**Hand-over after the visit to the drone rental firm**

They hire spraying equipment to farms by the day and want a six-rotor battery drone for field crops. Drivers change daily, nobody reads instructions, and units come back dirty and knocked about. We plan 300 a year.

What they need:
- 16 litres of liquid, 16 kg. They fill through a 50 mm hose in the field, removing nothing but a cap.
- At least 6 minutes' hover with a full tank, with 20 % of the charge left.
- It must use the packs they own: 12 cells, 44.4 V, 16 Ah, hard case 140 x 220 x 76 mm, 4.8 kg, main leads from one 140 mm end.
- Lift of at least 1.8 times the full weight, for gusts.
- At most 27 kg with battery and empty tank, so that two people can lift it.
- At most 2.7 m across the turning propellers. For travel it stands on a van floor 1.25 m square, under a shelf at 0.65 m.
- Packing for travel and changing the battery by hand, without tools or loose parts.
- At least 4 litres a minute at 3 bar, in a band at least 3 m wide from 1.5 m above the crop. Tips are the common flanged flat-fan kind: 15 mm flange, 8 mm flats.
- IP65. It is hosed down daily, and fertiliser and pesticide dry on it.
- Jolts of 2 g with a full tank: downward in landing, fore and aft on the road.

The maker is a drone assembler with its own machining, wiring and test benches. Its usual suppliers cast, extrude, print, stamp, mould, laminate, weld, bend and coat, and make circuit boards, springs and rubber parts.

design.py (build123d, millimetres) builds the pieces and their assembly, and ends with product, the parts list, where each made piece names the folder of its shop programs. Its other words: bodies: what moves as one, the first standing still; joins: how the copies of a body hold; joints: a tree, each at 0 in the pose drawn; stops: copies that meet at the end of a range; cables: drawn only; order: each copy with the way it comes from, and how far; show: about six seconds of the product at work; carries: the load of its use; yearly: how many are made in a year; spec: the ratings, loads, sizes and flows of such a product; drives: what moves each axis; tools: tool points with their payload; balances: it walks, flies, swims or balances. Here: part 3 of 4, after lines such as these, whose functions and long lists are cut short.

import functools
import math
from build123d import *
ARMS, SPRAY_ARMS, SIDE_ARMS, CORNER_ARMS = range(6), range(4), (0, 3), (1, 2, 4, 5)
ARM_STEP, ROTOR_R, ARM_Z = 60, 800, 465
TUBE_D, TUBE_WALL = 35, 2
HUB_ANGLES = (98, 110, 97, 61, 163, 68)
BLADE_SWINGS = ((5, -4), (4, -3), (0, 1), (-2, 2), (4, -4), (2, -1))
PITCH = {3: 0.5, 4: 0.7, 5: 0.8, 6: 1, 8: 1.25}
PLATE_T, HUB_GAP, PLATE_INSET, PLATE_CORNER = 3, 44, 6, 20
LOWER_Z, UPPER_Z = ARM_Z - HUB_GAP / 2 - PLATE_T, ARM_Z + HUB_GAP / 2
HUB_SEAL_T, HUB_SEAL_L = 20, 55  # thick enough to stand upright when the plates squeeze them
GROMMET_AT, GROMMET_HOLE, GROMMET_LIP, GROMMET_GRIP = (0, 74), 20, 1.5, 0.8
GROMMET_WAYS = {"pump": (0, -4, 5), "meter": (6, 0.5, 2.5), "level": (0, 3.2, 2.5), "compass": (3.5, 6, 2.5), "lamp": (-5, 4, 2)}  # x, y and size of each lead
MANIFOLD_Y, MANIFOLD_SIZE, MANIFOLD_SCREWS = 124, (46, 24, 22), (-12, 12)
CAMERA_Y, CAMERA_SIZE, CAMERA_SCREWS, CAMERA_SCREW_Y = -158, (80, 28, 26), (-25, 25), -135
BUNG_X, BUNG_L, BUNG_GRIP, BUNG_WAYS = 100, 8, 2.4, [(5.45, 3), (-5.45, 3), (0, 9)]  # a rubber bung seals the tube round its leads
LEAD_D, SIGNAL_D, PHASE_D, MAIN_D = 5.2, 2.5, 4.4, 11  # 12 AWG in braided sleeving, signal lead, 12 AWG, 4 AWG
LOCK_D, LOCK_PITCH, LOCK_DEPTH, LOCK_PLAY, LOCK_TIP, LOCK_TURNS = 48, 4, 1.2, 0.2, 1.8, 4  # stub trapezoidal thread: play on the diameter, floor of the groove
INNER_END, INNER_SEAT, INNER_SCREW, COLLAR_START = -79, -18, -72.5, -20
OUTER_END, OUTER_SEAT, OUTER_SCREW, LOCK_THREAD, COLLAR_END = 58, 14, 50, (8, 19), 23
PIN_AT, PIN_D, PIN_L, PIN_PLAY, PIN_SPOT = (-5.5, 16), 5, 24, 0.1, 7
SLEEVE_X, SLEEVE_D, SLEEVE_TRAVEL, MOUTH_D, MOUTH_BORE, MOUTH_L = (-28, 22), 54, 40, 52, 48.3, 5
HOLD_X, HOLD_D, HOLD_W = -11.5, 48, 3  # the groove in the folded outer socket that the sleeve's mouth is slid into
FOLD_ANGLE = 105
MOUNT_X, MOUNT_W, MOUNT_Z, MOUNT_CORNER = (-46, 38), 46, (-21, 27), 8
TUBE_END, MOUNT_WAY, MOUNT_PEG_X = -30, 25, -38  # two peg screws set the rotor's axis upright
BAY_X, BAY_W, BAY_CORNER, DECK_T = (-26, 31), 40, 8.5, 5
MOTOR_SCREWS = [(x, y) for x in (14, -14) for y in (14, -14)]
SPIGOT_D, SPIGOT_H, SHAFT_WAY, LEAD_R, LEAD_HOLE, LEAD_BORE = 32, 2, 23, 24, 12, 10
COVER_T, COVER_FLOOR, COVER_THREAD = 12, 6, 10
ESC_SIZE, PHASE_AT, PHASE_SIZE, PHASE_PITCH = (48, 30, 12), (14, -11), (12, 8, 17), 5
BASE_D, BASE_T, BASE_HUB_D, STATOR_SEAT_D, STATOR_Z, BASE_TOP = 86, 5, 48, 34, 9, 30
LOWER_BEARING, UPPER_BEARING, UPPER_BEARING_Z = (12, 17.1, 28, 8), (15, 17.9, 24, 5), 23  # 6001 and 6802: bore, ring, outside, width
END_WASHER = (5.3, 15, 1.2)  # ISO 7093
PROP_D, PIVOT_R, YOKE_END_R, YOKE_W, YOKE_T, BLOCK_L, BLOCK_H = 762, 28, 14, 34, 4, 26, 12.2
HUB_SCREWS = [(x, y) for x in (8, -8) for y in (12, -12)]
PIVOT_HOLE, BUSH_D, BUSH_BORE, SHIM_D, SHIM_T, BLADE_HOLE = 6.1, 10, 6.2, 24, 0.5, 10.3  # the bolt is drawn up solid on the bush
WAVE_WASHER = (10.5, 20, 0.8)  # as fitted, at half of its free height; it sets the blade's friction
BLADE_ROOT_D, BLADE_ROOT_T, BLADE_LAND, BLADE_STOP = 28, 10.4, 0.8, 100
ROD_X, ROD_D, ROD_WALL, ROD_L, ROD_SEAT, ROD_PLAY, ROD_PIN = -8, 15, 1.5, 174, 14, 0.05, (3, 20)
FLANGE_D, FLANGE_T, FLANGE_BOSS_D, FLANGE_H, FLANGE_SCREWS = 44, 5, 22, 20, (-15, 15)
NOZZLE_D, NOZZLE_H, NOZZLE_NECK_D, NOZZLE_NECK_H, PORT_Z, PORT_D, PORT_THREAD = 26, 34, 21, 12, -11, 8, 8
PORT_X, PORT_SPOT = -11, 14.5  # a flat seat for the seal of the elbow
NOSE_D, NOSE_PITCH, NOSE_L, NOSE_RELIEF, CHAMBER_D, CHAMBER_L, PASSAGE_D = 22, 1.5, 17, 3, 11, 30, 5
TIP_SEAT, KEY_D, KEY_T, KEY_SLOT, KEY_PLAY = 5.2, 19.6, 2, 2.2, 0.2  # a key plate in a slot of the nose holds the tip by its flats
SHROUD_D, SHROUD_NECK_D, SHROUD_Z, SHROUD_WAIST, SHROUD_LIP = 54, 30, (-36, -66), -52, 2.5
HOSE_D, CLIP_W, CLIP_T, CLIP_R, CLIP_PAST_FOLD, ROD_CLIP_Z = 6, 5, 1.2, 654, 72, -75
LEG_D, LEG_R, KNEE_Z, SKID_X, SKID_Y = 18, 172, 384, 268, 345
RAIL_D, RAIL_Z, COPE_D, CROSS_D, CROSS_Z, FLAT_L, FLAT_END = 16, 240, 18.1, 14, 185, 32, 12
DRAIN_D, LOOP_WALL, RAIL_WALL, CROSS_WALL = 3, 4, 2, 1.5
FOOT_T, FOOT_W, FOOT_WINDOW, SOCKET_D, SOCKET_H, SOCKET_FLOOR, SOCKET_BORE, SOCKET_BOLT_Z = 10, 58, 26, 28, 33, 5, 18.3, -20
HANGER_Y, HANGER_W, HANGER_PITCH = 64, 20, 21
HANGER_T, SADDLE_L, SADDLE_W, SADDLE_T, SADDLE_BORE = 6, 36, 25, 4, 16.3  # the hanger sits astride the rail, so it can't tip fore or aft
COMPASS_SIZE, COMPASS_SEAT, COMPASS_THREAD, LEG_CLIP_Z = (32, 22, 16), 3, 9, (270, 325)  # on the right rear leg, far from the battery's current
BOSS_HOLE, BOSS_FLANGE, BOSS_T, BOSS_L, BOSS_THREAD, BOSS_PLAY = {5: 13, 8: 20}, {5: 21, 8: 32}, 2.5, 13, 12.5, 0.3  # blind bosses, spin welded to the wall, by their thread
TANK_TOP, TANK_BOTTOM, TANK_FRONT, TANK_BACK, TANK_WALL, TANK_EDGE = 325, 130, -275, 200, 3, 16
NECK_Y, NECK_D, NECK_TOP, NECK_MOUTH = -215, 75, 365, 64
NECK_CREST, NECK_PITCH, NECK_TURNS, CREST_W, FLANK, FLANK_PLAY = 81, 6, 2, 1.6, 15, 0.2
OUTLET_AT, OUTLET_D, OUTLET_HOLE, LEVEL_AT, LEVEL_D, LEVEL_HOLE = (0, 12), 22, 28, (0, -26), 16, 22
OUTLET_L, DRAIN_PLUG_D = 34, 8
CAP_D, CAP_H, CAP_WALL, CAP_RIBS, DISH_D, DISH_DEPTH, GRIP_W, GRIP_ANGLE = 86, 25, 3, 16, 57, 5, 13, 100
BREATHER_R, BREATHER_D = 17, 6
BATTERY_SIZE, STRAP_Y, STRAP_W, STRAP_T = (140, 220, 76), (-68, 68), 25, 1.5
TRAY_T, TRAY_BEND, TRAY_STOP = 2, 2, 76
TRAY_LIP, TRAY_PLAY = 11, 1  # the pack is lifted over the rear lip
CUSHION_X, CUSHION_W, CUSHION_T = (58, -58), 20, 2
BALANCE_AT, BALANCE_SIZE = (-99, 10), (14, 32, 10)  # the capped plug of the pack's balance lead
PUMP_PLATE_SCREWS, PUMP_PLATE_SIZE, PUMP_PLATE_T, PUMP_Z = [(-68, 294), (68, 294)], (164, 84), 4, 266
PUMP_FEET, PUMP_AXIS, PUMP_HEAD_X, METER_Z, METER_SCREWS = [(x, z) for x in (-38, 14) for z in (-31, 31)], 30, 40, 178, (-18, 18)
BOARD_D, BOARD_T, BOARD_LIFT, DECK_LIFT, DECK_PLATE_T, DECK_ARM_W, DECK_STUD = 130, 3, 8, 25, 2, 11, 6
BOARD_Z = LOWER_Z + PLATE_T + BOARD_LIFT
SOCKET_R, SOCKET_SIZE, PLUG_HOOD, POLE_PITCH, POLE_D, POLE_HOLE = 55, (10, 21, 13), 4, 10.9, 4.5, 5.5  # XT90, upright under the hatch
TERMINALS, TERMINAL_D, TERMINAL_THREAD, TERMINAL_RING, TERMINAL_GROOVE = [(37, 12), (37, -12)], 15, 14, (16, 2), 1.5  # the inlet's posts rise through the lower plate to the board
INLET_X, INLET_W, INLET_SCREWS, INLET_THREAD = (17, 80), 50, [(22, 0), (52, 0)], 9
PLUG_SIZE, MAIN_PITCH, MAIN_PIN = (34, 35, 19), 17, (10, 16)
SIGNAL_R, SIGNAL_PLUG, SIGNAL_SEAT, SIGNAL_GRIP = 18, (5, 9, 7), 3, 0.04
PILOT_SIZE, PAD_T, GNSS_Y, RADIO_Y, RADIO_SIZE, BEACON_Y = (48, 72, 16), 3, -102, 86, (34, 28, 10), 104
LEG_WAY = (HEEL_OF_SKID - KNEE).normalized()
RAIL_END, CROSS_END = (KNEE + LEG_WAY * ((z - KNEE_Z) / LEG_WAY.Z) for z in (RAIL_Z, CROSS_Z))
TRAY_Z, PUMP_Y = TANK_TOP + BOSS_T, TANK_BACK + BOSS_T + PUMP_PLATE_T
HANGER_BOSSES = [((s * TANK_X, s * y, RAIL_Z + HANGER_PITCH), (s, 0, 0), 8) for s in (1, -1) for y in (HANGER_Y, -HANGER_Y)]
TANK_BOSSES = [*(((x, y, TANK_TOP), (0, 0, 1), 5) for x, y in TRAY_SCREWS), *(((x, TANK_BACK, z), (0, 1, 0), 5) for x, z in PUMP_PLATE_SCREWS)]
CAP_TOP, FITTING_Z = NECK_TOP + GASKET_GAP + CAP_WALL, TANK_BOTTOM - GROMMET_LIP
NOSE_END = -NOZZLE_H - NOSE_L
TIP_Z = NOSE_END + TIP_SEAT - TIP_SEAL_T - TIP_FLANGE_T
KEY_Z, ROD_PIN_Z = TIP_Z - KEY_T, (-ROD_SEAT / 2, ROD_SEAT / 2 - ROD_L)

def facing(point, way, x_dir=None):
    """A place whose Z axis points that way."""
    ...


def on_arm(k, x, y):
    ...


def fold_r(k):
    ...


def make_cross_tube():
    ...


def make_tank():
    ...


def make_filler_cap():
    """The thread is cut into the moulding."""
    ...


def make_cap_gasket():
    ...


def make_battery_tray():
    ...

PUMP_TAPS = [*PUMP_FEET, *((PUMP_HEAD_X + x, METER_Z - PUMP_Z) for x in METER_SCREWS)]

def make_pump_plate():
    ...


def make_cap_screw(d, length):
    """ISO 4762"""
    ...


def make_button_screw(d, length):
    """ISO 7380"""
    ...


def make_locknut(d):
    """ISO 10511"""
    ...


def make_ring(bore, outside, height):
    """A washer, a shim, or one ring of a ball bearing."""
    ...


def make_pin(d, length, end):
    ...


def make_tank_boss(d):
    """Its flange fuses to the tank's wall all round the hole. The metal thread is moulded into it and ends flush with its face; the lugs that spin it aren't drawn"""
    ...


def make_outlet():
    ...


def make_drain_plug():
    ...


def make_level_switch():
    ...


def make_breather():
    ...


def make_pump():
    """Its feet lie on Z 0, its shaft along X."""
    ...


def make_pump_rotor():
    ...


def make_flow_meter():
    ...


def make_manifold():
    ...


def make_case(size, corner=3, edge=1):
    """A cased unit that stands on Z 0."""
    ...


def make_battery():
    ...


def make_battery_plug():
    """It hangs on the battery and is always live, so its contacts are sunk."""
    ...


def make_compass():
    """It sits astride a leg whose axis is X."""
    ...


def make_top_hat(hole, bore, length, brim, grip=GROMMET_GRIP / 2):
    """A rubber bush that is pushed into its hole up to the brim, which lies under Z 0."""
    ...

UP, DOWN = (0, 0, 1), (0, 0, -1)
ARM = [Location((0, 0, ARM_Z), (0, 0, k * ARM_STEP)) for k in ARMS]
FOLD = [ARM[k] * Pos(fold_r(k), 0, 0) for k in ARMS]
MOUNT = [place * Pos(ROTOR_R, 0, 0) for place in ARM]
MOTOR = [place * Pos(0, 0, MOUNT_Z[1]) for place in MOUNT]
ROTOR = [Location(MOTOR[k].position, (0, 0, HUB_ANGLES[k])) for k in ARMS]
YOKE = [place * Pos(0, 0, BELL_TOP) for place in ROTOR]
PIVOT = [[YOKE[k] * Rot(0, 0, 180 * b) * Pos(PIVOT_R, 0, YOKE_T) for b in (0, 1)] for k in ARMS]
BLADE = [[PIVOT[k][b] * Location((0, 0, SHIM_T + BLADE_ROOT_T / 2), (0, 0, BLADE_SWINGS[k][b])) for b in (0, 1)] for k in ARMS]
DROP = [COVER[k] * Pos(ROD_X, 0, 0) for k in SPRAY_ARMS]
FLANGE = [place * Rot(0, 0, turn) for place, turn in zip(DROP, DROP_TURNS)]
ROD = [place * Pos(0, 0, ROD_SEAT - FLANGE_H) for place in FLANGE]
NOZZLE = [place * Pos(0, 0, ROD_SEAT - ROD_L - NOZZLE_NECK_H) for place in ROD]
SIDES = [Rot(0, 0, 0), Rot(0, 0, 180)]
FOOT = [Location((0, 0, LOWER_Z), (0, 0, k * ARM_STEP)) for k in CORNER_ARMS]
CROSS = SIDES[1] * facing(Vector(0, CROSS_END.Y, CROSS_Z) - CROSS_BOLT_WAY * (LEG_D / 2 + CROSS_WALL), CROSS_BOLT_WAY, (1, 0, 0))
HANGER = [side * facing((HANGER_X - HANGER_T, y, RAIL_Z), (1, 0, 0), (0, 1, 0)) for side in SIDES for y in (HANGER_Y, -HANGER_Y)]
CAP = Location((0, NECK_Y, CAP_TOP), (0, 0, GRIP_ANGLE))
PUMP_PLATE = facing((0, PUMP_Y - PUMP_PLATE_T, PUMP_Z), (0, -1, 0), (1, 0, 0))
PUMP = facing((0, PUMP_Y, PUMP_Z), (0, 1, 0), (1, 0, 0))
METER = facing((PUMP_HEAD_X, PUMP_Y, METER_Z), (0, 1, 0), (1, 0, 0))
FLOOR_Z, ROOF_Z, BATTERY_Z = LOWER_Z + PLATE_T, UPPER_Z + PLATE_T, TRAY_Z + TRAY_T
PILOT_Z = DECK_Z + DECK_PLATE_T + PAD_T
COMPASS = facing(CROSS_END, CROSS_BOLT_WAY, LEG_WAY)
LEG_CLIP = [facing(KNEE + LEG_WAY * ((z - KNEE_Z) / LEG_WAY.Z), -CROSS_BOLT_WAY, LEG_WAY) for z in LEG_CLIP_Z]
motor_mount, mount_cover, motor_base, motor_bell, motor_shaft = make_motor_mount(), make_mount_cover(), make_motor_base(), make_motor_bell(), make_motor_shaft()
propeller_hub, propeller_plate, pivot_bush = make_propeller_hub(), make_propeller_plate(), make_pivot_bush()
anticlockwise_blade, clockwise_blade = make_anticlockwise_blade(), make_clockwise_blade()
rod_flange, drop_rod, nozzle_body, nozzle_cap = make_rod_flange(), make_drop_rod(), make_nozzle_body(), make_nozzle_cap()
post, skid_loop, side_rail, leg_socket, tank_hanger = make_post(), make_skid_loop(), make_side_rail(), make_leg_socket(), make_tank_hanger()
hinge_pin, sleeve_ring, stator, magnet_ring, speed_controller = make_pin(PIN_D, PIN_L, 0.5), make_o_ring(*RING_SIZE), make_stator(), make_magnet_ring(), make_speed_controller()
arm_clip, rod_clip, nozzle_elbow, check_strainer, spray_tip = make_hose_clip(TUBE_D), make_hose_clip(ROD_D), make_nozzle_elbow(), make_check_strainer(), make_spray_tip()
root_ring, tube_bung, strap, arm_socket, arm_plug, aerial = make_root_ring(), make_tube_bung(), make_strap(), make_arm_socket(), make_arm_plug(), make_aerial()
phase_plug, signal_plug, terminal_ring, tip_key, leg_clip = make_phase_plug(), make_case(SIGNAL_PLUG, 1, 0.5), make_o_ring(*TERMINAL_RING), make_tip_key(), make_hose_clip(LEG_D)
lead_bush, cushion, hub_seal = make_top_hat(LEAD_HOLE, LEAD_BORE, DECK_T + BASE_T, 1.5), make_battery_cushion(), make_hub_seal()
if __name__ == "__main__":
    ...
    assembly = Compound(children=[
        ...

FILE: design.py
        *[place * motor_base for place in MOTOR],  # Motor base
        *[place * facing((x, y, -DECK_T), DOWN) * make_cap_screw(4, 12) for place in MOTOR for x, y in MOTOR_SCREWS],  # Motor screw
        *[place * stator for place in MOTOR],  # Stator
        *[place * Pos(LEAD_R, 0, -DECK_T) * lead_bush for place in MOTOR],  # Lead bush
        *[place * Pos(0, 0, -SPIGOT_H) * make_ring(LOWER_BEARING[1] + 0.1, *LOWER_BEARING[2:]) for place in MOTOR],  # Lower bearing outer ring
        *[place * Pos(0, 0, -SPIGOT_H) * make_ring(*LOWER_BEARING[:2], LOWER_BEARING[3]) for place in MOTOR],  # Lower bearing inner ring
        *[place * Pos(0, 0, UPPER_BEARING_Z) * make_ring(UPPER_BEARING[1] + 0.1, *UPPER_BEARING[2:]) for place in MOTOR],  # Upper bearing outer ring
        *[place * Pos(0, 0, UPPER_BEARING_Z) * make_ring(*UPPER_BEARING[:2], UPPER_BEARING[3]) for place in MOTOR],  # Upper bearing inner ring
        *[place * motor_bell for place in ROTOR],  # Motor bell
        *[place * magnet_ring for place in ROTOR],  # Magnet ring
        *[place * motor_shaft for place in ROTOR],  # Motor shaft
        *[place * Pos(0, 0, -SPIGOT_H - END_WASHER[2]) * make_ring(*END_WASHER) for place in ROTOR],  # End washer
        *[place * facing((0, 0, -SPIGOT_H - END_WASHER[2]), DOWN) * make_cap_screw(5, 12) for place in ROTOR],  # End screw
        *[place * propeller_hub for place in YOKE],  # Propeller hub
        *[place * Pos(0, 0, YOKE_T + BLOCK_H) * propeller_plate for place in YOKE],  # Propeller plate
        *[place * Pos(x, y, 2 * YOKE_T + BLOCK_H) * make_button_screw(4, 30) for place in YOKE for x, y in HUB_SCREWS],  # Propeller screw
        *[place * pivot_bush for pair in PIVOT for place in pair],  # Pivot bush
        *[place * Pos(0, 0, z) * make_ring(BUSH_D + 0.2, SHIM_D, SHIM_T) for pair in PIVOT for place in pair for z in (0, SHIM_T + BLADE_ROOT_T)],  # Friction washer
        *[place * Pos(0, 0, 2 * SHIM_T + BLADE_ROOT_T) * make_ring(*WAVE_WASHER) for pair in PIVOT for place in pair],  # Wave washer
        *[place * Pos(0, 0, BLOCK_H + YOKE_T) * make_button_screw(6, 30) for pair in PIVOT for place in pair],  # Pivot bolt
        *[place * facing((0, 0, -YOKE_T), DOWN) * make_locknut(6) for pair in PIVOT for place in pair],  # Pivot nut
        *[place * anticlockwise_blade for pair in BLADE[0::2] for place in pair],  # Anticlockwise blade
        *[place * clockwise_blade for pair in BLADE[1::2] for place in pair],  # Clockwise blade
        *[place * rod_flange for place in FLANGE],  # Rod flange
        *[place * facing((x, 0, -FLANGE_T), DOWN) * make_cap_screw(4, 10) for place in DROP for x in FLANGE_SCREWS],  # Flange screw
        *[place * drop_rod for place in ROD],  # Drop rod
        *[place * facing((0, -ROD_PIN[1] / 2, z), (0, 1, 0)) * make_pin(*ROD_PIN, 0.4) for place in ROD for z in ROD_PIN_Z],  # Rod pin
        *[place * nozzle_body for place in NOZZLE],  # Nozzle body
        *[place * facing((PORT_X, 0, PORT_Z), (-1, 0, 0), UP) * nozzle_elbow for place in NOZZLE],  # Nozzle elbow
        *[place * Pos(0, 0, NOSE_END + TIP_SEAT) * check_strainer for place in NOZZLE],  # Check strainer
        *[place * Pos(0, 0, TIP_Z) * spray_tip for place in NOZZLE],  # Spray tip
        *[place * Pos(0, 0, KEY_Z) * tip_key for place in NOZZLE],  # Tip key
        *[place * nozzle_cap for place in NOZZLE],  # Nozzle cap
        *[ARM[k] * Pos(r, 0, 0) * arm_clip for k in SPRAY_ARMS for r in (fold_r(k) + CLIP_PAST_FOLD, CLIP_R)],  # Arm clip
        *[place * Location((0, 0, ROD_CLIP_Z), (0, 90, 0)) * rod_clip for place in FLANGE],  # Rod clip
        *[place * leg_socket for place in FOOT],  # Leg socket
        *[place * facing((LEG_R, SOCKET_D / 2, SOCKET_BOLT_Z), (0, 1, 0)) * make_button_screw(4, 35) for place in FOOT],  # Leg bolt
        *[place * facing((LEG_R, -SOCKET_D / 2, SOCKET_BOLT_Z), (0, -1, 0)) * make_locknut(4) for place in FOOT],  # Leg nut
        *[side * skid_loop for side in SIDES],  # Skid loop
        *[side * Pos(RAIL_END.X, 0, RAIL_Z) * side_rail for side in SIDES],  # Side rail
        CROSS * make_cross_tube(),  # Cross tube-1
        *[CROSS * Pos(s * CROSS_END.X, 0, LEG_D + CROSS_WALL) * make_button_screw(5, 30) for s in (1, -1)],  # Cross bolt
        *[CROSS * facing((s * CROSS_END.X, 0, -CROSS_WALL), DOWN) * make_locknut(5) for s in (1, -1)],  # Cross nut
        COMPASS * make_compass(),  # Compass-1
        COMPASS * facing((0, 0, -LEG_D / 2), DOWN) * make_button_screw(5, 25),  # Compass screw-1
        *[place * leg_clip for place in LEG_CLIP],  # Leg clip
        *[place * tank_hanger for place in HANGER],  # Tank hanger
        *[place * Pos(0, 0, SADDLE_W) * make_button_screw(5, 25) for place in HANGER],  # Rail screw
        make_tank(),  # Tank-1
        *[facing(point, look) * make_tank_boss(d) for point, look, d in HANGER_BOSSES],  # Hanger boss
        *[facing(point, look) * make_tank_boss(d) for point, look, d in TANK_BOSSES],  # Tank boss
        *[place * Pos(0, HANGER_PITCH, HANGER_T) * make_cap_screw(8, 16) for place in HANGER],  # Hanger screw
        *[facing(point, look) * Pos(0, 0, BOSS_T + (TRAY_T if look == UP else PUMP_PLATE_T)) * make_cap_screw(d, 12) for point, look, d in TANK_BOSSES],  # Tank screw
        CAP * make_filler_cap(),  # Filler cap-1
        CAP * Pos(0, 0, -CAP_WALL) * make_cap_gasket(),  # Cap gasket-1
        CAP * Pos(0, BREATHER_R, -DISH_DEPTH) * make_breather(),  # Breather-1
        Pos(*OUTLET_AT, TANK_BOTTOM) * make_top_hat(OUTLET_HOLE, OUTLET_D - GROMMET_GRIP, TANK_WALL + 2, 5),  # Outlet grommet-1
        Pos(*LEVEL_AT, TANK_BOTTOM) * make_top_hat(LEVEL_HOLE, LEVEL_D - GROMMET_GRIP, TANK_WALL + 2, 5),  # Switch grommet-1
        Pos(*OUTLET_AT, FITTING_Z) * make_outlet(),  # Outlet-1
        Pos(*OUTLET_AT, FITTING_Z - OUTLET_L) * make_drain_plug(),  # Drain plug-1
        Pos(*LEVEL_AT, FITTING_Z) * make_level_switch(),  # Level switch-1
        PUMP_PLATE * make_pump_plate(),  # Pump plate-1
        PUMP * make_pump(),  # Pump-1
        PUMP * Pos(0, 0, PUMP_AXIS) * make_pump_rotor(),  # Pump rotor-1
        METER * make_flow_meter(),  # Flow meter-1
        *[facing((x, PUMP_Y + 7, PUMP_Z + z), (0, 1, 0)) * make_cap_screw(4, 12) for x, z in PUMP_TAPS],  # Pump screw
        Pos(0, MANIFOLD_Y, LOWER_Z) * make_manifold(),  # Manifold-1
        *[facing((x, MANIFOLD_Y, LOWER_Z - MANIFOLD_SIZE[2]), DOWN) * make_button_screw(3, 30) for x in MANIFOLD_SCREWS],  # Manifold screw
        *[Pos(x, MANIFOLD_Y, FLOOR_Z) * make_locknut(3) for x in MANIFOLD_SCREWS],  # Manifold nut
        Pos(0, 0, TRAY_Z) * make_battery_tray(),  # Battery tray-1
        *[Pos(x, 0, BATTERY_Z) * cushion for x in CUSHION_X],  # Battery cushion
        Pos(0, 0, BATTERY_Z + CUSHION_T) * make_battery(),  # Battery-1
        *[Pos(0, y, TRAY_Z) * strap for y in STRAP_Y],  # Battery strap
        Pos(INLET_X[1], 0, LOWER_Z) * make_battery_plug(),  # Battery plug-1
        Pos(*BALANCE_AT, TANK_TOP) * make_case(BALANCE_SIZE),  # Balance plug-1
    ])


# ---------------------------------------------------------------- the product


def nth(name, k, each=1):
    """The copies of a piece that belong to arm k."""
    return [f"{name}-{k * each + i + 1}" for i in range(each)]


def one(name, k):
    return f"{name}-{k + 1}"


def every(name, count):
    return nth(name, 0, count)


def tube_of(k, which):
    return one(f"Side {which} tube", SIDE_ARMS.index(k)) if k in SIDE_ARMS else one(f"Corner {which} tube", CORNER_ARMS.index(k))


def blades_of(k):
    return nth("Clockwise blade" if k % 2 else "Anticlockwise blade", k // 2, 2)


def spot(place, *point):
    return [round(v, 3) for v in (place * Pos(*point)).position]


def way(place, *direction):
    return [round(v, 5) for v in ((place * Pos(*direction)).position - place.position).normalized()]


def put(copies, direction=None, travel=20):
    copies = [copies] if isinstance(copies, str) else copies
    return {"put": copies, "from": list(direction), "travel": travel} if direction else {"put": copies}


def group(name, steps):
    return {"group": name, "steps": steps}


def made(folder, material, finish, **more):
    return {"folder": folder, "material": material, "finish": finish, **more}


def bought(name, finish, grams, material, **more):
    return {"bought": name, "finish": finish, "grams": grams, "material": material, **more}


def stainless(name):
    return {"bought": name, "material": "stainless steel 304", "finish": "stainless steel"}

def thread(male, d, start, end, pitch=None):
    return {"male": male, "d": d, "pitch": pitch or PITCH[d], "from": list(start), "to": list(end)}


ALUMINIUM, HARD_ALUMINIUM, FORMING_ALUMINIUM, LAMINATE, NYLON, ACETAL = "aluminium 6061-T6", "aluminium 7075-T6", "aluminium 5052-H32", "phenolic laminate", "PA6-GF30", "acetal (POM)"
CARBON, BLACK, BLACK_ANODISED, SILVER = "#14151a plastic", "black plastic", "black anodised", "aluminium"
MOTOR_UNIT = "frameless outrunner motor 8318, 100 rpm/V, 36 slots, 42 poles of N42SH, 3 kW, with potted stator and epoxy-coated magnet ring"
PUMP_UNIT = "brushless motor 48 V 60 W with diaphragm pump head, 5 L/min, and controller, IP67"
OUTLET_UNIT = "push-in tank outlet elbow with strainer and drain plug, 22 mm shank"
CAMERA_UNIT = "pilot camera with two LED lamps 12 V 6 W, IP67"
PIECES = {
    "Lower plate": made("lower_plate", LAMINATE, CARBON), "Upper plate": made("upper_plate", LAMINATE, CARBON), "Deck": made("deck", LAMINATE, CARBON),
    "Root shell": made("root_shell", NYLON, CARBON), "Root ring": made("root_ring", ALUMINIUM, BLACK_ANODISED), "Canopy post": made("canopy_post", "brass C360", "brass"),
    "Canopy": made("canopy", "ASA", "#0b1685 plastic"), "Canopy seal": made("canopy_seal", "foam", "black foam"),
    "Power board": made("power_board", "FR4", "#17181a plastic"),
    **{f"{a} {b} tube": made(f"{a.lower()}_{b}_tube", ALUMINIUM, BLACK_ANODISED) for a in ("Side", "Corner") for b in ("inner", "outer")},
    "Inner socket": made("inner_socket", HARD_ALUMINIUM, BLACK_ANODISED), "Outer socket": made("outer_socket", HARD_ALUMINIUM, BLACK_ANODISED), "Lock sleeve": made("lock_sleeve", ALUMINIUM, BLACK_ANODISED),
    "Motor mount": made("motor_mount", ALUMINIUM, SILVER), "Mount cover": made("mount_cover", ALUMINIUM, SILVER),
    "Motor base": made("motor_base", ALUMINIUM, SILVER), "Motor bell": made("motor_bell", ALUMINIUM, SILVER), "Motor shaft": made("motor_shaft", "stainless steel 420", "stainless steel"),
    "Propeller hub": made("propeller_hub", ALUMINIUM, SILVER), "Propeller plate": made("propeller_plate", ALUMINIUM, SILVER), "Pivot bush": made("pivot_bush", "stainless steel 303", "stainless steel"),
    "Anticlockwise blade": made("anticlockwise_blade", NYLON, "#111a2b plastic"), "Clockwise blade": made("clockwise_blade", NYLON, "#111a2b plastic"),
    "Rod flange": made("rod_flange", ALUMINIUM, BLACK_ANODISED), "Drop rod": made("drop_rod", ALUMINIUM, BLACK_ANODISED), "Tip key": made("tip_key", "stainless steel 316", "stainless steel"),
    "Nozzle body": made("nozzle_body", ACETAL, BLACK, threads=[thread(True, NOSE_D, (0, 0, -NOZZLE_H - NOSE_RELIEF), (0, 0, NOSE_END), NOSE_PITCH)]),
    "Nozzle cap": made("nozzle_cap", ACETAL, BLACK, threads=[thread(False, NOSE_D, (0, 0, SHROUD_Z[0]), (0, 0, KEY_Z + NOSE_RELIEF), NOSE_PITCH)]),
    "Leg socket": made("leg_socket", ALUMINIUM, BLACK_ANODISED),
    "Skid loop": made("skid_loop", ALUMINIUM, "black paint"), "Side rail": made("side_rail", ALUMINIUM, "black paint"), "Cross tube": made("cross_tube", FORMING_ALUMINIUM, "black paint"),
    "Tank hanger": made("tank_hanger", ALUMINIUM, SILVER),
    "Tank": made("tank", "HDPE", "#f4f4f8 plastic"), "Filler cap": made("filler_cap", "PP", "#1a9df0 plastic"),
    "Cap gasket": made("cap_gasket", "rubber EPDM", "black rubber"),
    "Battery tray": made("battery_tray", FORMING_ALUMINIUM, SILVER), "Pump plate": made("pump_plate", FORMING_ALUMINIUM, SILVER),
    **{name: stainless(size) for name, size in {
        "Hub bolt": "ISO7380 M4x12", "Floor screw": "ISO7380 M4x12", "Foot screw": "ISO7380 M4x25", "Root dowel": "ISO2338 4x10", "Post screw": "ISO7380 M4x10", "Canopy screw": "ISO7380 M4x10",
        "Standoff screw": "ISO7380 M3x6", "Deck screw": "ISO7380 M3x8", "Terminal screw": "ISO7380 M8x16", "Terminal washer": "ISO7089 M8", "Socket screw": "ISO7380 M4x10",
        "Aerial screw": "ISO7380 M4x10", "Camera screw": "ISO7380 M3x10", "Socket bolt": "ISO4762 M4x6", "Socket washer": "ISO7089 M4", "Clamp screw": "ISO4762 M4x30", "Peg screw": "ISO7380 M4x8",
        "Cover screw": "ISO4762 M3x20", "Motor screw": "ISO4762 M4x12", "End screw": "ISO4762 M5x12", "Propeller screw": "ISO7380 M4x30", "Pivot bolt": "ISO7380 M6x30", "Pivot nut": "ISO10511 M6",
        "Flange screw": "ISO4762 M4x10", "Leg bolt": "ISO7380 M4x35", "Leg nut": "ISO10511 M4", "Cross bolt": "ISO7380 M5x30", "Cross nut": "ISO10511 M5",
        "Compass screw": "ISO7380 M5x25", "Pump screw": "ISO4762 M4x12", "Manifold screw": "ISO7380 M3x30", "Manifold nut": "ISO10511 M3"}.items()},
    **{name: {**stainless(size), "finish": "blackened steel"} for name, size in {"Tank screw": "ISO4762 M5x12", "Hanger screw": "ISO4762 M8x16", "Rail screw": "ISO7380 M5x25"}.items()},
    "Rod pin": bought("spring pin ISO 8752 3 x 20, stainless", "stainless steel", 0.7, "stainless spring steel 301"),
    "Hinge pin": bought("hardened dowel pin ISO 8734 5 m6 x 24, stainless C1", "stainless steel", 3.7, "stainless steel 420"),
    "Sleeve ring": {"bought": "ORING 40.5x2", "material": "rubber NBR"}, "Terminal ring": {"bought": "ORING 16x2", "material": "rubber NBR"},
    # The motor bearings have contact seals (2RS).
    **{f"{which} bearing {ring} ring": {"bought": f"BEARING {size}"} for which, size in (("Lower", 6001), ("Upper", 6802)) for ring in ("outer", "inner")},
    "End washer": bought("large washer ISO 7093 M5, 5.3 x 15 x 1.2", "stainless steel", 1.5, "stainless steel 304"),
    "Sealing washer": bought("EPDM sealing washer 4.1 x 8 x 1.2", "black rubber", 0.1, "rubber EPDM"),
    "Wave washer": bought("three-wave spring washer 10.5 x 20 x 0.25, free height 1.6, 90 N at 0.8", "stainless steel", 0.45, "stainless spring steel 301"),
    "Friction washer": bought("PTFE shim washer 10.2 x 24 x 0.5", "white plastic", 0.4, "PTFE"),
    "Stator": bought(MOTOR_UNIT, "copper", 380, "electrical steel M270-35A"), "Magnet ring": bought(MOTOR_UNIT, "blackened steel", 123, "mild steel S235"),
    "Speed controller": bought("potted motor speed controller 12S 80 A, 120 A peak, IP67", BLACK, 85, "aluminium 6061-T6"),
    "Phase plug": bought("three-pole sealed motor plug 90 A, 4 mm contacts, keyed", "yellow plastic", 6, "PA6"), "Signal plug": bought("three-pole latching signal plug, keyed", "white plastic", 0.3, "PA6"),
    "Flight controller": bought("spraying flight controller 5 V 3 W with gyroscopes, accelerometers, barometer, two supply inputs and current-limited sensor ports", "grey plastic", 90, "aluminium 6061-T6"),
    "Damping pad": bought("double-sided damping foam pad 3 mm", "black foam", 2, "foam"),
    "Satellite receiver": bought("GNSS receiver 5 V 0.5 W", BLACK, 25, "ABS"), "Radio": bought("2.4 GHz control and video radio 12 V 2 W", BLACK, 22, "ABS"),
    "Compass": bought("potted compass 5 V 0.1 W, IP67, with a saddle for an 18 mm tube and a brass M5 insert", BLACK, 14, "PA6", threads=[thread(False, 5, (0, 0, LEG_D / 2), (0, 0, LEG_D / 2 + COMPASS_THREAD))]),
    "Status lamp": bought("LED status lamp module 5 V 1 W", "clear", 8, "PC"),
    "Aerial": bought("2.4 GHz whip aerial with M4 base and side lead", BLACK, 12, "ABS", threads=[thread(False, 4, (0, 0, 0), (0, 0, 8))]),
    "Camera": bought(CAMERA_UNIT, BLACK, 70, "ABS", threads=[thread(False, 3, (x, CAMERA_SCREW_Y, 0), (x, CAMERA_SCREW_Y, 8)) for x in CAMERA_SCREWS]),
    "Head lamp": bought(CAMERA_UNIT, "white plastic", 1, "PC"), "Camera lens": bought(CAMERA_UNIT, "chrome", 1, "glass"),
    "Grommet": bought("slit sealing grommet for a 20 mm hole and five leads", "black rubber", 2.5, "rubber EPDM"),
    "Tube bung": bought("slit sealing bung for a 31 mm bore and three leads", "black rubber", 6, "rubber EPDM"),
    "Outlet grommet": bought("top-hat tank grommet for a 28 mm hole and a 22 mm shank", "black rubber", 3, "rubber EPDM"),
    "Switch grommet": bought("top-hat tank grommet for a 22 mm hole and a 16 mm shank", "black rubber", 2, "rubber EPDM"),
    "Lead bush": bought("rubber cable bush for a 12 mm hole", "black rubber", 0.5, "rubber EPDM"),
    "Hub seal": bought(f"closed-cell foam strip 60 x {HUB_SEAL_T}, cut {HUB_SEAL_L} long", "black foam", 7.5, "foam"),
    "Battery cushion": bought("self-adhesive foam tape 20 x 2", "black foam", 1.5, "foam"),
    "Board standoff": bought("hexagon standoff M3 x 8, tapped through", "brass", 1.3, "brass C360", threads=[thread(False, 3, (0, 0, 0), (0, 0, BOARD_LIFT))]),
    "Deck standoff": bought("hexagon standoff M3 x 25, male and female", "brass", 5, "brass C360", threads=[thread(True, 3, (0, 0, 0), (0, 0, -DECK_STUD)), thread(False, 3, (0, 0, DECK_LIFT), (0, 0, DECK_LIFT - 10))]),
    "Arm fuse": bought("surface-mounted board fuse 80 A, 75 V DC", "white plastic", 2, "FR4"),
    "Arm socket": bought("XT90 upright board socket 90 A, keyed", "yellow plastic", 7, "PA6"), "Arm plug": bought("XT90 cable plug 90 A with right-angle hood, keyed", "yellow plastic", 9, "PA6"),
    "Battery": bought("lithium polymer battery 12S 44.4 V 16 Ah 25 C, 50 C for 10 s, in a hard case, with protection board and thermistor", "#2b93a3 plastic", 4800, "PC"),
    "Battery strap": bought("hook and loop strap, 25 mm webbing", "white fabric", 18, "fabric"),
    "Battery socket": bought("two-pole anti-spark bulkhead inlet 250 A, 500 A for 30 s, 10 mm pins, M8 posts, keyed", BLACK, 95, "PA6",
                             threads=[*(thread(False, 8, (x, y, PLATE_T + BOARD_LIFT), (x, y, PLATE_T + BOARD_LIFT - TERMINAL_THREAD)) for x, y in TERMINALS),
                                      *(thread(False, 4, (x, y, 0), (x, y, -INLET_THREAD)) for x, y in INLET_SCREWS)]),
    "Battery plug": bought("two-pole anti-spark cable plug 250 A, 500 A for 30 s, sunk contacts, keyed", BLACK, 55, "PA6"),
    "Balance plug": bought("14-pole balance plug with sunk contacts and a rubber cap", BLACK, 5, "PA6"),
    "Pump": bought(PUMP_UNIT, BLACK, 290, "PA6"), "Pump rotor": bought(PUMP_UNIT, "steel", 100, "stainless steel 304"),
    "Flow meter": bought("turbine flow meter 5 V, 0.5 to 8 L/min, 12 mm push fittings", BLACK, 40, ACETAL),
    "Manifold": bought("push-in manifold, one 8 mm inlet and four 6 mm outlets", BLACK, 28, ACETAL),
    "Outlet": bought(OUTLET_UNIT, BLACK, 22, "PP"), "Drain plug": bought(OUTLET_UNIT, BLACK, 2, "PP"),
    "Level switch": bought("push-in float level switch 5 V, 16 mm shank", "white plastic", 12, "PP"),
    "Breather": bought("push-in duckbill vent valve for a 6 mm hole", "white rubber", 0.2, "silicone"),
    **{name: bought(f"HDPE spin-weld tank boss for a {BOSS_HOLE[d]} mm hole, with a blind stainless M{d} thread", "#f4f4f8 plastic", grams, "HDPE", threads=[thread(False, d, (0, 0, BOSS_T), (0, 0, BOSS_T - BOSS_THREAD))])
       for name, d, grams in (("Tank boss", 5, 6), ("Hanger boss", 8, 14))},
    "Nozzle elbow": bought("swivel push-in elbow M8 for 6 mm hose, with a captive O-ring under its hexagon", BLACK, 8, ACETAL, threads=[thread(True, PORT_D, (0, 0, 0), (0, 0, 1.5 - PORT_THREAD))]),
    "Check strainer": bought("nozzle strainer 50 mesh with anti-drip check valve and EPDM seal", "blue plastic", 3, "PP"),
    "Spray tip": bought("flat fan spray tip 110 degrees, size 03", "stainless steel", 7, "stainless steel 316"),
    "Arm clip": bought("nylon hose clip tie for a 35 mm tube", BLACK, 1, "PA6", flexible=True), "Rod clip": bought("nylon hose clip tie for a 15 mm tube", BLACK, 0.7, "PA6", flexible=True),
    "Leg clip": bought("nylon cable clip tie for an 18 mm tube", BLACK, 0.7, "PA6", flexible=True),
}

BODIES = {"frame": ["Lower plate-1"], "cap": ["Filler cap-1", "Cap gasket-1", "Breather-1"], "pump rotor": ["Pump rotor-1"]}
JOINTS, STOPS, JOINS, DRIVES, ARM_GROUPS = [], [], [], [], []
# The arms fold in a ring, so each reaches its stop only after the next one has been swung aside.
# A sleeve leaves its thread after two and a half turns and is slid back from there. On a folded arm it is slid forward again, into the groove of the outer socket.
OPEN, HELD, OUT_OF_THE_WAY = -360 * SLEEVE_TRAVEL / LOCK_PITCH, 360 * (HOLD_X - 0.1 - SLEEVE_X[1]) / LOCK_PITCH, 70
PARKED = [(-1) ** k * (k * ARM_STEP + 90 - HUB_ANGLES[k]) % 360 for k in ARMS]
TUCKED = [{f"blade {k + 1}{'ab'[b]}": (85, -85)[b] - BLADE_SWINGS[k][b] for b in (0, 1)} for k in ARMS]
for k in ARMS:
    n, out, back, left, right = k + 1, way(ARM[k], 1, 0, 0), way(ARM[k], -1, 0, 0), way(ARM[k], 0, 1, 0), way(ARM[k], 0, -1, 0)
    bolts, seats, blades, washers, dowels = nth("Socket bolt", k, 4), nth("Socket washer", k, 4), blades_of(k), nth("Friction washer", k, 4), nth("Root dowel", k, 4)
    drop = [*(one(name, k) for name in ("Rod flange", "Drop rod", "Nozzle body", "Nozzle elbow", "Check strainer", "Spray tip", "Tip key", "Nozzle cap", "Rod clip")),
            *nth("Flange screw", k, 2), *nth("Rod pin", k, 2), *nth("Arm clip", k, 2)]
    BODIES[f"arm {n}"] = [tube_of(k, "outer"), *bolts[2:], *seats[2:], *nth("Clamp screw", k, 2), *nth("Peg screw", k, 2), *nth("Cover screw", k, 4), *nth("Motor screw", k, 4), *(drop if k in SPRAY_ARMS else []),
                          *(one(name, k) for name in ("Outer socket", "Motor mount", "Mount cover", "Speed controller", "Phase plug", "Motor base", "Stator", "Lead bush", "Lower bearing outer ring", "Upper bearing outer ring"))]
    BODIES[f"sleeve {n}"] = [one("Lock sleeve", k), one("Sleeve ring", k)]
    BODIES[f"rotor {n}"] = [*(one(name, k) for name in ("Motor bell", "Magnet ring", "Motor shaft", "End washer", "End screw", "Lower bearing inner ring", "Upper bearing inner ring", "Propeller hub", "Propeller plate")),
                            *nth("Propeller screw", k, 4), *nth("Pivot bush", k, 2), *washers, *nth("Wave washer", k, 2), *nth("Pivot bolt", k, 2), *nth("Pivot nut", k, 2)]
    JOINTS += [
        {"name": f"sleeve {n}", "type": "screw", "on": "frame", "moves": f"sleeve {n}", "at": spot(FOLD[k], 0, 0, 0), "axis": out, "pitch": LOCK_PITCH, "range": [OPEN, 0], "comes_out": True,
         "holds_by": [one("Sleeve ring", k), one("Inner socket", k)]},
        {"name": f"fold {n}", "type": "hinge", "on": "frame", "moves": f"arm {n}", "at": spot(FOLD[k], *PIN_AT, 0), "axis": UP, "range": [0, FOLD_ANGLE], "holds_by": [one("Lock sleeve", k), one("Outer socket", k)],
         "after": {**{f"rotor {(k + ahead) % 6 + 1}": PARKED[(k + ahead) % 6] for ahead in range(3)}, f"sleeve {n}": OPEN, **TUCKED[k],
                   f"sleeve {n % 6 + 1}": OPEN, **TUCKED[n % 6], f"fold {n % 6 + 1}": OUT_OF_THE_WAY}},
        {"name": f"rotor {n}", "type": "hinge", "on": f"arm {n}", "moves": f"rotor {n}", "at": spot(MOTOR[k], 0, 0, STATOR_Z), "axis": DOWN if k % 2 else UP}]
    STOPS += [{"joint": f"fold {n}", "at": end, "between": [one("Outer socket", k), one("Inner socket", k)]} for end in (0, FOLD_ANGLE)]
    STOPS += [{"joint": f"sleeve {n}", "at": end, "between": [one("Lock sleeve", k), other]} for end, other in ((0, one("Inner socket", k)), (OPEN, seats[0]))]
    for b in (0, 1):
        name, ends = f"blade {n}{'ab'[b]}", [end - BLADE_SWINGS[k][b] for end in (-BLADE_STOP, BLADE_STOP)]
        BODIES[name] = [blades[b]]
        JOINTS.append({"name": name, "type": "hinge", "on": f"rotor {n}", "moves": name, "at": spot(BLADE[k][b], 0, 0, 0), "axis": UP, "range": ends, "holds_by": [washers[2 * b], blades[b]]})
        STOPS += [{"joint": name, "at": end, "between": [blades[b], one("Propeller hub", k)]} for end in ends]
    # The speed is that without load.
    DRIVES.append({"joint": f"rotor {n}", "by": [one("Stator", k), one("Magnet ring", k)], "rated": 3.4, "peak": 6.5, "speed": 26400, "brake": False})
    JOINS += [[held, tube_of(k, "inner"), "glue"] for held in nth("Root shell", k, 2) + nth("Root ring", k, 2)] + [[one("Tube bung", k), tube_of(k, "inner"), "press"]]
    JOINS += [[dowel, one("Root ring", 2 * k + i // 2), "press"] for i, dowel in enumerate(dowels)]
    JOINS += [[one("Inner socket", k), tube_of(k, "inner"), "glue"], [one("Outer socket", k), tube_of(k, "outer"), "glue"], [one("Motor mount", k), tube_of(k, "outer"), "clamp"]]
    JOINS += [[one(a, k), one(b, k), how] for a, b, how in (
        ("Hinge pin", "Inner socket", "glue"), ("Stator", "Motor base", "glue"), ("Magnet ring", "Motor bell", "glue"), ("Motor shaft", "Motor bell", "press"), ("Speed controller", "Mount cover", "glue"),
        ("Lower bearing outer ring", "Motor base", "glue"), ("Upper bearing outer ring", "Motor base", "glue"),
        ("Lower bearing inner ring", "Motor shaft", "press"), ("Upper bearing inner ring", "Motor shaft", "press"),  # j5 push fits; the end screw clamps the lower ring and the upper one floats
        ("Lead bush", "Motor mount", "press"),
        ("Arm plug", "Arm socket", "press"), ("Phase plug", "Speed controller", "press"))]  # held by their sprung contacts
    JOINS += [[one("Arm socket", k), "Power board-1", "solder"], [one("Arm fuse", k), "Power board-1", "solder"], [one("Signal plug", k), "Flight controller-1", "press"]]  # the plug's latch isn't drawn
    if k in SPRAY_ARMS:
        JOINS += [[clip, tube_of(k, "outer"), "clamp"] for clip in nth("Arm clip", k, 2)] + [[one("Rod clip", k), one("Drop rod", k), "clamp"]]
        JOINS += [[one("Rod flange", k), one("Drop rod", k), "glue"], *([held, one("Drop rod", k), "press"] for held in (one("Nozzle body", k), *nth("Rod pin", k, 2)))]
    ARM_GROUPS += [
        group(f"bell {n}", [put(one("Motor bell", k)), put(one("Motor shaft", k), UP, 60), put(one("Magnet ring", k), DOWN, 40)]),
        group(f"motor {n}", [put(one("Motor base", k)), *(put([one(f"{which} bearing {ring} ring", k) for ring in ("outer", "inner")], DOWN, 40) for which in ("Upper", "Lower")),
                             put(one("Stator", k), UP, 35), put(f"@bell {n}", UP, 45), put(one("End washer", k), DOWN), put(one("End screw", k), DOWN)]),
        group(f"cover {n}", [put(one("Mount cover", k)), put(one("Speed controller", k), UP), put(one("Phase plug", k), back, 9)]),
        group(f"drive {n}", [put(one("Motor mount", k)), put(f"@motor {n}", UP), put(nth("Motor screw", k, 4), DOWN, 60), put(one("Lead bush", k), DOWN, 60),
                             put(f"@cover {n}", DOWN, 40), put(nth("Cover screw", k, 4), DOWN, 25)]),
        group(f"sleeve {n}", [put(one("Lock sleeve", k)), {"put": [one("Sleeve ring", k)], "in_place": "opened"}]),
        group(f"root {n}", [put(tube_of(k, "inner")), put(one("Tube bung", k), back, 30), *(put(ring, back, 50) for ring in nth("Root ring", k, 2)[::-1]), put(dowels[0::2], UP), put(dowels[1::2], DOWN),
                            *(put(shell, side, 30) for shell, side in zip(nth("Root shell", k, 2), (DOWN, UP)))]),
        group(f"arm {n}", [put(one("Inner socket", k)), put(one("Outer socket", k), out), put(one("Hinge pin", k), UP, 40),
                           {"put": [f"@sleeve {n}"], "path": [[round(v * length, 3) for v in back] for length in (3 * LOCK_PITCH, 95)], "lead": LOCK_PITCH, "at": spot(FOLD[k], 0, 0, 0)},
                           put(f"@root {n}", back, 65), put(tube_of(k, "outer"), out, 50),
                           put(seats[0::2], left), put(bolts[0::2], left), put(seats[1::2], right), put(bolts[1::2], right),
                           put(f"@drive {n}", out, 55), *(put(peg, side) for peg, side in zip(nth("Peg screw", k, 2), (left, right))), put(nth("Clamp screw", k, 2), right, 35)]),
        group(f"propeller {n}", [put(one("Propeller hub", k)), put(nth("Pivot bush", k, 2), UP), put(washers[0::2], UP), put(blades, UP), put(washers[1::2], UP), put(nth("Wave washer", k, 2), UP),
                                 put(one("Propeller plate", k), UP), put(nth("Pivot bolt", k, 2), UP, 35), put(nth("Pivot nut", k, 2), DOWN, 12)])]
    if k in SPRAY_ARMS:
        ARM_GROUPS.append(group(f"nozzle {n}", [put(one("Nozzle body", k)), put(one("Nozzle elbow", k), way(NOZZLE[k], -1, 0, 0)), put(one("Check strainer", k), DOWN, 35),
                                                put(one("Spray tip", k), DOWN), put(one("Tip key", k), DOWN), put(one("Nozzle cap", k), DOWN, 30)]))

JOINTS += [{"name": "cap", "type": "screw", "on": "frame", "moves": "cap", "at": [0, NECK_Y, NECK_TOP], "axis": UP, "pitch": NECK_PITCH, "range": [0, 1080], "comes_out": True, "holds_by": ["Cap gasket-1", "Tank-1"]},
           {"name": "pump", "type": "hinge", "on": "frame", "moves": "pump rotor", "at": spot(PUMP, 0, 0, PUMP_AXIS), "axis": [1, 0, 0]}]
DRIVES.append({"joint": "pump", "by": ["Pump-1", "Pump rotor-1"], "rated": 0.12, "peak": 0.25, "speed": 24000, "brake": False})
BOSSES = every("Hanger boss", len(HANGER_BOSSES)) + every("Tank boss", len(TANK_BOSSES))
# The rails are TIG welded to the loops, which are then hardened to T6; the bosses are spin welded to the tank. Every screw without a locknut that goes into metal is set with threadlocker.
JOINS += [*([one("Side rail", s), one("Skid loop", s), "weld"] for s in (0, 1)),
          *([boss, "Tank-1", "weld"] for boss in BOSSES), *([clip, "Skid loop-1", "clamp"] for clip in every("Leg clip", 2)),
          ["Outlet-1", "Outlet grommet-1", "press"], ["Level switch-1", "Switch grommet-1", "press"], ["Outlet grommet-1", "Tank-1", "press"], ["Switch grommet-1", "Tank-1", "press"],
          ["Grommet-1", "Lower plate-1", "press"], ["Breather-1", "Filler cap-1", "press"], ["Cap gasket-1", "Filler cap-1", "press"],
          ["Damping pad-1", "Deck-1", "glue"], ["Flight controller-1", "Damping pad-1", "glue"], ["Canopy seal-1", "Upper plate-1", "glue"],
          *([cushion, "Battery tray-1", "glue"] for cushion in every("Battery cushion", 2)), *([seal, "Lower plate-1", "glue"] for seal in every("Hub seal", 6)),
          ["Satellite receiver-1", "Upper plate-1", "glue"], ["Radio-1", "Upper plate-1", "glue"], ["Status lamp-1", "Lower plate-1", "glue"],  # double-sided tape, which peels off again
          ["Battery plug-1", "Battery socket-1", "press"],  # held by its sprung contacts and pulled by hand
          *([strap, held, "tie"] for strap in every("Battery strap", 2) for held in ("Battery-1", "Battery tray-1"))]

TANK_SCREWS = every("Tank screw", len(TANK_BOSSES))
ORDER = [
    *ARM_GROUPS,
    *(group(f"skid {s + 1}", [put(one("Skid loop", s)), put(one("Side rail", s), way(SIDES[s], LEG_WAY.X, 0, LEG_WAY.Z), 60)]) for s in (0, 1)),
    group("board", [put("Power board-1"), put(every("Arm fuse", 6), UP), put(every("Arm socket", 6), UP)]),
    group("cap", [put("Filler cap-1"), put("Cap gasket-1", DOWN, 25), put("Breather-1", UP)]),
    group("inlet", [put("Battery socket-1"), put(every("Terminal ring", 2), UP)]),
    group("tray", [put("Battery tray-1"), put(every("Battery cushion", 2), UP)]),
    group("pump", [put("Pump plate-1"), put(["Pump-1", "Pump rotor-1"], (0, 1, 0)), put("Flow meter-1", (0, 1, 0)), put(every("Pump screw", len(PUMP_TAPS)), (0, 1, 0), 60)]),
    group("tank", [put("Tank-1"), *(put(boss, look) for boss, (_, look, _) in zip(BOSSES, HANGER_BOSSES + TANK_BOSSES)),
                   put(["Outlet grommet-1", "Switch grommet-1"], DOWN), put(["Outlet-1", "Drain plug-1"], DOWN, 45), put("Level switch-1", DOWN, 45),
                   put("@tray", UP), put(TANK_SCREWS[:4], UP), put("@pump", (0, 1, 0)), put(TANK_SCREWS[4:], (0, 1, 0), 60)]),
    put("Lower plate-1"), put("Grommet-1", DOWN), put("@inlet", DOWN), put(every("Socket screw", 2), UP), put(every("Board standoff", 3), UP), put(every("Standoff screw", 3), DOWN),
    put("@board", UP), put(every("Deck standoff", 3), UP), put(every("Terminal washer", 2), UP), put(every("Terminal screw", 2), UP),
    put(every("Canopy post", 4), UP), put(every("Post screw", 4), DOWN), put(every("Aerial", 2), UP), put(every("Aerial screw", 2), DOWN),
    put(["Camera-1", "Head lamp-1", "Head lamp-2", "Camera lens-1"], UP), put(every("Camera screw", 2), DOWN),
    put("Manifold-1", DOWN), put(every("Manifold screw", 2), DOWN, 35), put(every("Manifold nut", 2), UP), put("Status lamp-1", DOWN),
    # The lower plate lies in a fixture. Each arm drops onto its two dowels and is screwed down at once.
    *(step for i, k in enumerate(SIDE_ARMS) for step in (put(f"@arm {k + 1}", UP, 120), put(nth("Floor screw", i, 4), DOWN))),
    *(step for i, k in enumerate(CORNER_ARMS) for step in (put(f"@arm {k + 1}", UP, 120), put(one("Leg socket", i), DOWN), put(nth("Foot screw", i, 4), DOWN, 30))),
    put(every("Hub seal", 6), UP, 60), put("Upper plate-1", UP, 80), put(every("Hub bolt", 24), UP), put(every("Arm plug", 6), UP, 35), put("Deck-1", UP, 40), put(every("Deck screw", 3), UP),
    put("Damping pad-1", UP), put("Flight controller-1", UP), put(every("Signal plug", 6), UP), put(["Satellite receiver-1", "Radio-1"], UP),
    *(put(f"@skid {s + 1}", DOWN, 40) for s in (0, 1)),
    *(step for i, k in enumerate(CORNER_ARMS) for step in (put(one("Leg bolt", i), way(ARM[k], 0, 1, 0), 40), put(one("Leg nut", i), way(ARM[k], 0, -1, 0), 12))),
    put(every("Tank hanger", 4), UP, 25), *(put(nth("Rail screw", s, 2), way(SIDES[s], 1, 0, 0), 30) for s in (0, 1)),
    put("@tank", DOWN, 380), *(put(nth("Hanger screw", s, 2), way(SIDES[s], 1, 0, 0), 25) for s in (0, 1)),
    put("Compass-1", way(COMPASS, 0, 0, 1)), put("Compass screw-1", way(COMPASS, 0, 0, -1), 30),
    put("Cross tube-1", way(SIDES[1], 0, LEG_WAY.Y, LEG_WAY.Z), 80), put(every("Cross bolt", 2), way(CROSS, 0, 0, 1), 35), put(every("Cross nut", 2), way(CROSS, 0, 0, -1), 12),
    put(every("Rod flange", 4), DOWN), put(every("Flange screw", 8), DOWN, 40), put(every("Drop rod", 4), DOWN),
    *(step for k in SPRAY_ARMS for step in (put(f"@nozzle {k + 1}", DOWN), put(nth("Rod pin", k, 2), way(ROD[k], 0, 1, 0), 25))),
    {"put": every("Arm clip", 8) + every("Rod clip", 4) + every("Leg clip", 2), "in_place": "tied"},
    put("Canopy seal-1", UP, 80), put("Canopy-1", UP, 120), put(every("Sealing washer", 4), UP), put(every("Canopy screw", 4), UP),
    *(put(f"@propeller {k + 1}", UP) for k in ARMS), put(every("Propeller screw", 24), UP, 35), {**put("@cap", UP, 25), "lead": NECK_PITCH, "at": [0, NECK_Y, NECK_TOP]},
    # The pack's leads leave its rear face, so its plug trails behind it on the way in and out.
    {"put": ["Battery-1"], "path": [[0, 0, TRAY_LIP - TRAY_T - CUSHION_T + 0.5], [0, 330, 0]]}, {"put": every("Battery strap", 2), "in_place": "tied"},
    {"put": ["Battery plug-1"], "path": [[25, 0, 0], [0, 0, -40], [300, 0, 0]]}, {"put": ["Balance plug-1"], "path": [[0, 0, 15], [-300, 0, 0]]}]


def cable(d, finish, *runs):
    """Each run is a body, a place, and (point, heading) pairs in that place."""
    return {"d": d, "finish": finish, "through": [[body, spot(place, *point), way(place, *heading)] for body, place, *points in runs for point, heading in points]}


def through_arm(k, y, z, phase):
    """The runs of a wire along the tubes and through the fold. One loose turn in the outer tube gives the 30 mm that it takes to fold the arm or to lower the mount's cover."""
    turn = [((SLACK_X + SLACK_LEAD * q / 4, SLACK_R * math.cos(a), SLACK_R * math.sin(a)), (SLACK_LEAD / math.tau, -SLACK_R * math.sin(a), SLACK_R * math.cos(a)))
            for q in range(5) for a in [math.radians(phase + 90 * q)]]
    return [("frame", FOLD[k], ((INNER_END - 20, y, z), PX), ((INNER_SEAT - 2, y, z), PX)),
            (f"arm {k + 1}", FOLD[k], ((OUTER_SEAT + 2, y, z), PX), ((SLACK_X - SLACK_EASE, y, z), PX), *turn, ((SLACK_X + SLACK_LEAD + SLACK_EASE, y, z), PX), ((SLACK_X + 3 * SLACK_EASE, y, z), PX))]


def through_bung(y, z):
    return [((x, y, z), PX) for x in (BUNG_X - 2, BUNG_X + BUNG_L + 2)]


def to_controller(k, y, z, x):
    """From the tube, over the loop of the phase leads, down into the potting."""
    return f"arm {k + 1}", MOUNT[k], ((TUBE_END - 60, y, z), PX), ((BAY_X[0] + 1, y, z), PX), ((x, y, ESC_TOP), DOWN)


SLACK_X, SLACK_R, SLACK_LEAD, SLACK_EASE = 125, 10.5, 55, 60
PHASE_LOOP_X, PHASE_LOOP_R, MAIN_BEND, MAIN_EXIT_X = -8, 13.5, 35, 37
PX, NX, PY, NY, HERE = (1, 0, 0), (-1, 0, 0), (0, 1, 0), (0, -1, 0), Location()
RED, SOOT, GREY, HOSE = "red rubber", "black rubber", "grey rubber", "#3a3d40 rubber"
PILOT_TOP, BOARD_TOP, PLUG_END = PILOT_Z + PILOT_SIZE[2], BOARD_Z + BOARD_T, SOCKET_R + SOCKET_SIZE[0] / 2 + PLUG_HOOD
POLE_Z, ESC_TOP, PIPE_Y = BOARD_TOP + SOCKET_SIZE[2] + 5 - ARM_Z, MOUNT_Z[0] - COVER_T + COVER_FLOOR + ESC_SIZE[2], PUMP_Y + PUMP_AXIS
CLIP_EYE, ROD_EYE, LEG_EYE = (d / 2 + CLIP_T + HOSE_D / 2 + 0.2 for d in (TUBE_D, ROD_D, LEG_D))
HOSE_SAG = (24, 24, 24, 46)
# Supply rails and what hangs on them:
#   44.4 V (50.4 full), 118 A in a hover, 215 A at rated and 410 A for seconds at peak torque: battery, 4 AWG leads, 250/500 A anti-spark plug, inlet screwed to the power board. Pulling that plug cuts all drives.
#     There is no main fuse, which could drop the craft; the pack has its own protection and each speed controller is set to limit its current to 68 A.
#     Each rotor: 80 A fuse on the board, XT90 socket, two sleeved 12 AWG wires through the arm, 80 A speed controller, 90 A plug, three 12 AWG phase leads; a signal lead from the flight controller.
#     Pump: 5 A fuse on the board, one cable with supply and pulse command to the pump's own controller.
#   12 V, 1 A, fuse and 100 V regulator on the board: camera with its lamps, behind a fuse of its own, and radio. The video passes through the board from one to the other.
#   5 V, 1 A, twice: two fuses, regulators and latching plugs, either of which keeps the flight controller running.
#     Satellite receiver, compass, status lamp, flow meter and level switch each hang on a current-limited port of the flight controller.
#   Disarming by radio stops rotors and pump; on a lost link the craft returns and lands. There are no brakes or encoders.
# The leads of the sensors, the radio and the board end in keyed plugs that aren't drawn
CABLES = []
for k in ARMS:
    CABLES += [cable(LEAD_D, colour, ("frame", ARM[k], ((PLUG_END, s * POLE_PITCH / 2, POLE_Z), PX), *through_bung(*at)), *through_arm(k, 2, s * 3.2, s * 90), to_controller(k, s * 3, 4.5, -7))
               for s, colour, at in zip((1, -1), (RED, SOOT), BUNG_WAYS)]
    CABLES.append(cable(SIGNAL_D, GREY, ("frame", ARM[k], ((SIGNAL_R, 0, PILOT_TOP + SIGNAL_PLUG[2] - SIGNAL_SEAT - ARM_Z), UP), ((34, 0, 53), PX), ((52, 0, 35), DOWN), ((72, 0, 16), (1, 0, -0.4)),
                                         *through_bung(*BUNG_WAYS[2])), *through_arm(k, -4, 0, 180), to_controller(k, 0, 9.5, 0)))
    for pole in range(3):
        # The phase leads lie in a loop, long enough to lower the cover until the plug can be pulled.
        (x, y), z = on_arm(2 * pole, 0.58 * PHASE_D, 0), ESC_TOP + PHASE_SIZE[2] / 2 + (pole - 1) * PHASE_PITCH
        CABLES.append(cable(PHASE_D, SOOT, (f"arm {k + 1}", MOUNT[k], ((LEAD_R + x, y, MOUNT_Z[1] + STATOR_Z), DOWN), ((LEAD_R + x, y, MOUNT_Z[1] - DECK_T - GROMMET_LIP), DOWN),
                                            ((PHASE_LOOP_X, PHASE_AT[1] + 2 * PHASE_LOOP_R, z), NX), ((PHASE_LOOP_X - PHASE_LOOP_R, PHASE_AT[1] + PHASE_LOOP_R, z), NY),
                                            ((PHASE_LOOP_X, PHASE_AT[1], z), PX), ((PHASE_AT[0] - PHASE_SIZE[0], PHASE_AT[1], z), PX))))
for k in SPRAY_ARMS:
    s, z = (1 if k < 2 else -1), LOWER_Z - 16
    past_hub = ((140, 58, z + 3), (0.85, -0.5, 0.08)) if k == 0 else ((-122, 30, z - 12), (-0.8, -0.6, 0))
    start = ([((s * 28, MANIFOLD_Y - 6.5, z), (s, 0, 0)), ((s * 62, 98, z - 2), (s * 0.7, -0.7, -0.04)), past_hub] if k in SIDE_ARMS else
             [((s * 28, MANIFOLD_Y + 6.5, z), (s, 0, 0)), ((s * 58, 162, z), (s * 0.5, 0.86, 0)), ((s * 92, 198, z + 3), (s * 0.75, 0.65, 0.1))])
    CABLES.append(cable(HOSE_D, HOSE, ("frame", HERE, *start), ("frame", FOLD[k], ((INNER_END, 0, -33), PX)), (f"arm {k + 1}", FOLD[k], ((SLEEVE_X[1], 0, -38), PX), ((CLIP_PAST_FOLD, 0, -CLIP_EYE), PX)),
                        (f"arm {k + 1}", ARM[k], ((470, 0, -CLIP_EYE), PX), ((CLIP_R - 66, 0, -HOSE_SAG[k]), PX), ((CLIP_R, 0, -CLIP_EYE), PX), ((CLIP_R + 50, 0, -CLIP_EYE - 2), (1, 0, -0.1))),
                        (f"arm {k + 1}", DROP[k], ((-36, 0, -18), (0.75, 0, -0.66))), (f"arm {k + 1}", FLANGE[k], ((-ROD_EYE, 0, ROD_CLIP_Z + 6), DOWN), ((-ROD_EYE, 0, ROD_CLIP_Z - 40), DOWN)),
                        (f"arm {k + 1}", NOZZLE[k], ((PORT_X - 10, 0, PORT_Z + 14), DOWN))))
for s, colour in ((1, RED), (-1, SOOT)):
    x, y, top, back = INLET_X[1] + PLUG_SIZE[0], s * MAIN_PITCH / 2, LOWER_Z - 1 - PLUG_SIZE[2] / 2, BATTERY_SIZE[1] / 2
    z = BATTERY_Z + 24 + s * (MAIN_D + 1) / 2
    CABLES.append(cable(MAIN_D, colour, ("frame", HERE, ((x, y, top), PX), ((x + MAIN_BEND, y, top - MAIN_BEND), DOWN), ((x + 14, 40, z), (-0.5, 0.87, 0)), ((MAIN_EXIT_X + 2 * MAIN_BEND, back, z), PY),
                                         ((MAIN_EXIT_X + MAIN_BEND, back + MAIN_BEND, z), NX), ((MAIN_EXIT_X, back, z), NY))))


def to_leg(lead, pilot_x=None):
    """The way of a lead through the grommet, over the battery and round the outside of the right rear leg; with pilot_x it starts at the flight controller."""
    dx, dy, _ = GROMMET_WAYS[lead]
    x, y, z = GROMMET_AT[0] + dx, GROMMET_AT[1] + dy, LOWER_Z - 18
    start = [] if pilot_x is None else [((pilot_x, PILOT_SIZE[1] / 2, PILOT_Z + 3), PY), (((pilot_x + x) / 2, 63, 478), (0, 0.75, -0.66))]
    return [*start, ((x, y, FLOOR_Z + 3), DOWN), ((x, y, LOWER_Z - 2), DOWN), ((x + 16, y, z), PX), ((68, y, z), PX), ((110 - dy, 118, 408), (0.4, 0.88, -0.25)), ((118 - dy, 165, 380), (0, 0.78, -0.62))]


LAMP_WAY = [at + off for at, off in zip(GROMMET_AT, GROMMET_WAYS["lamp"])]
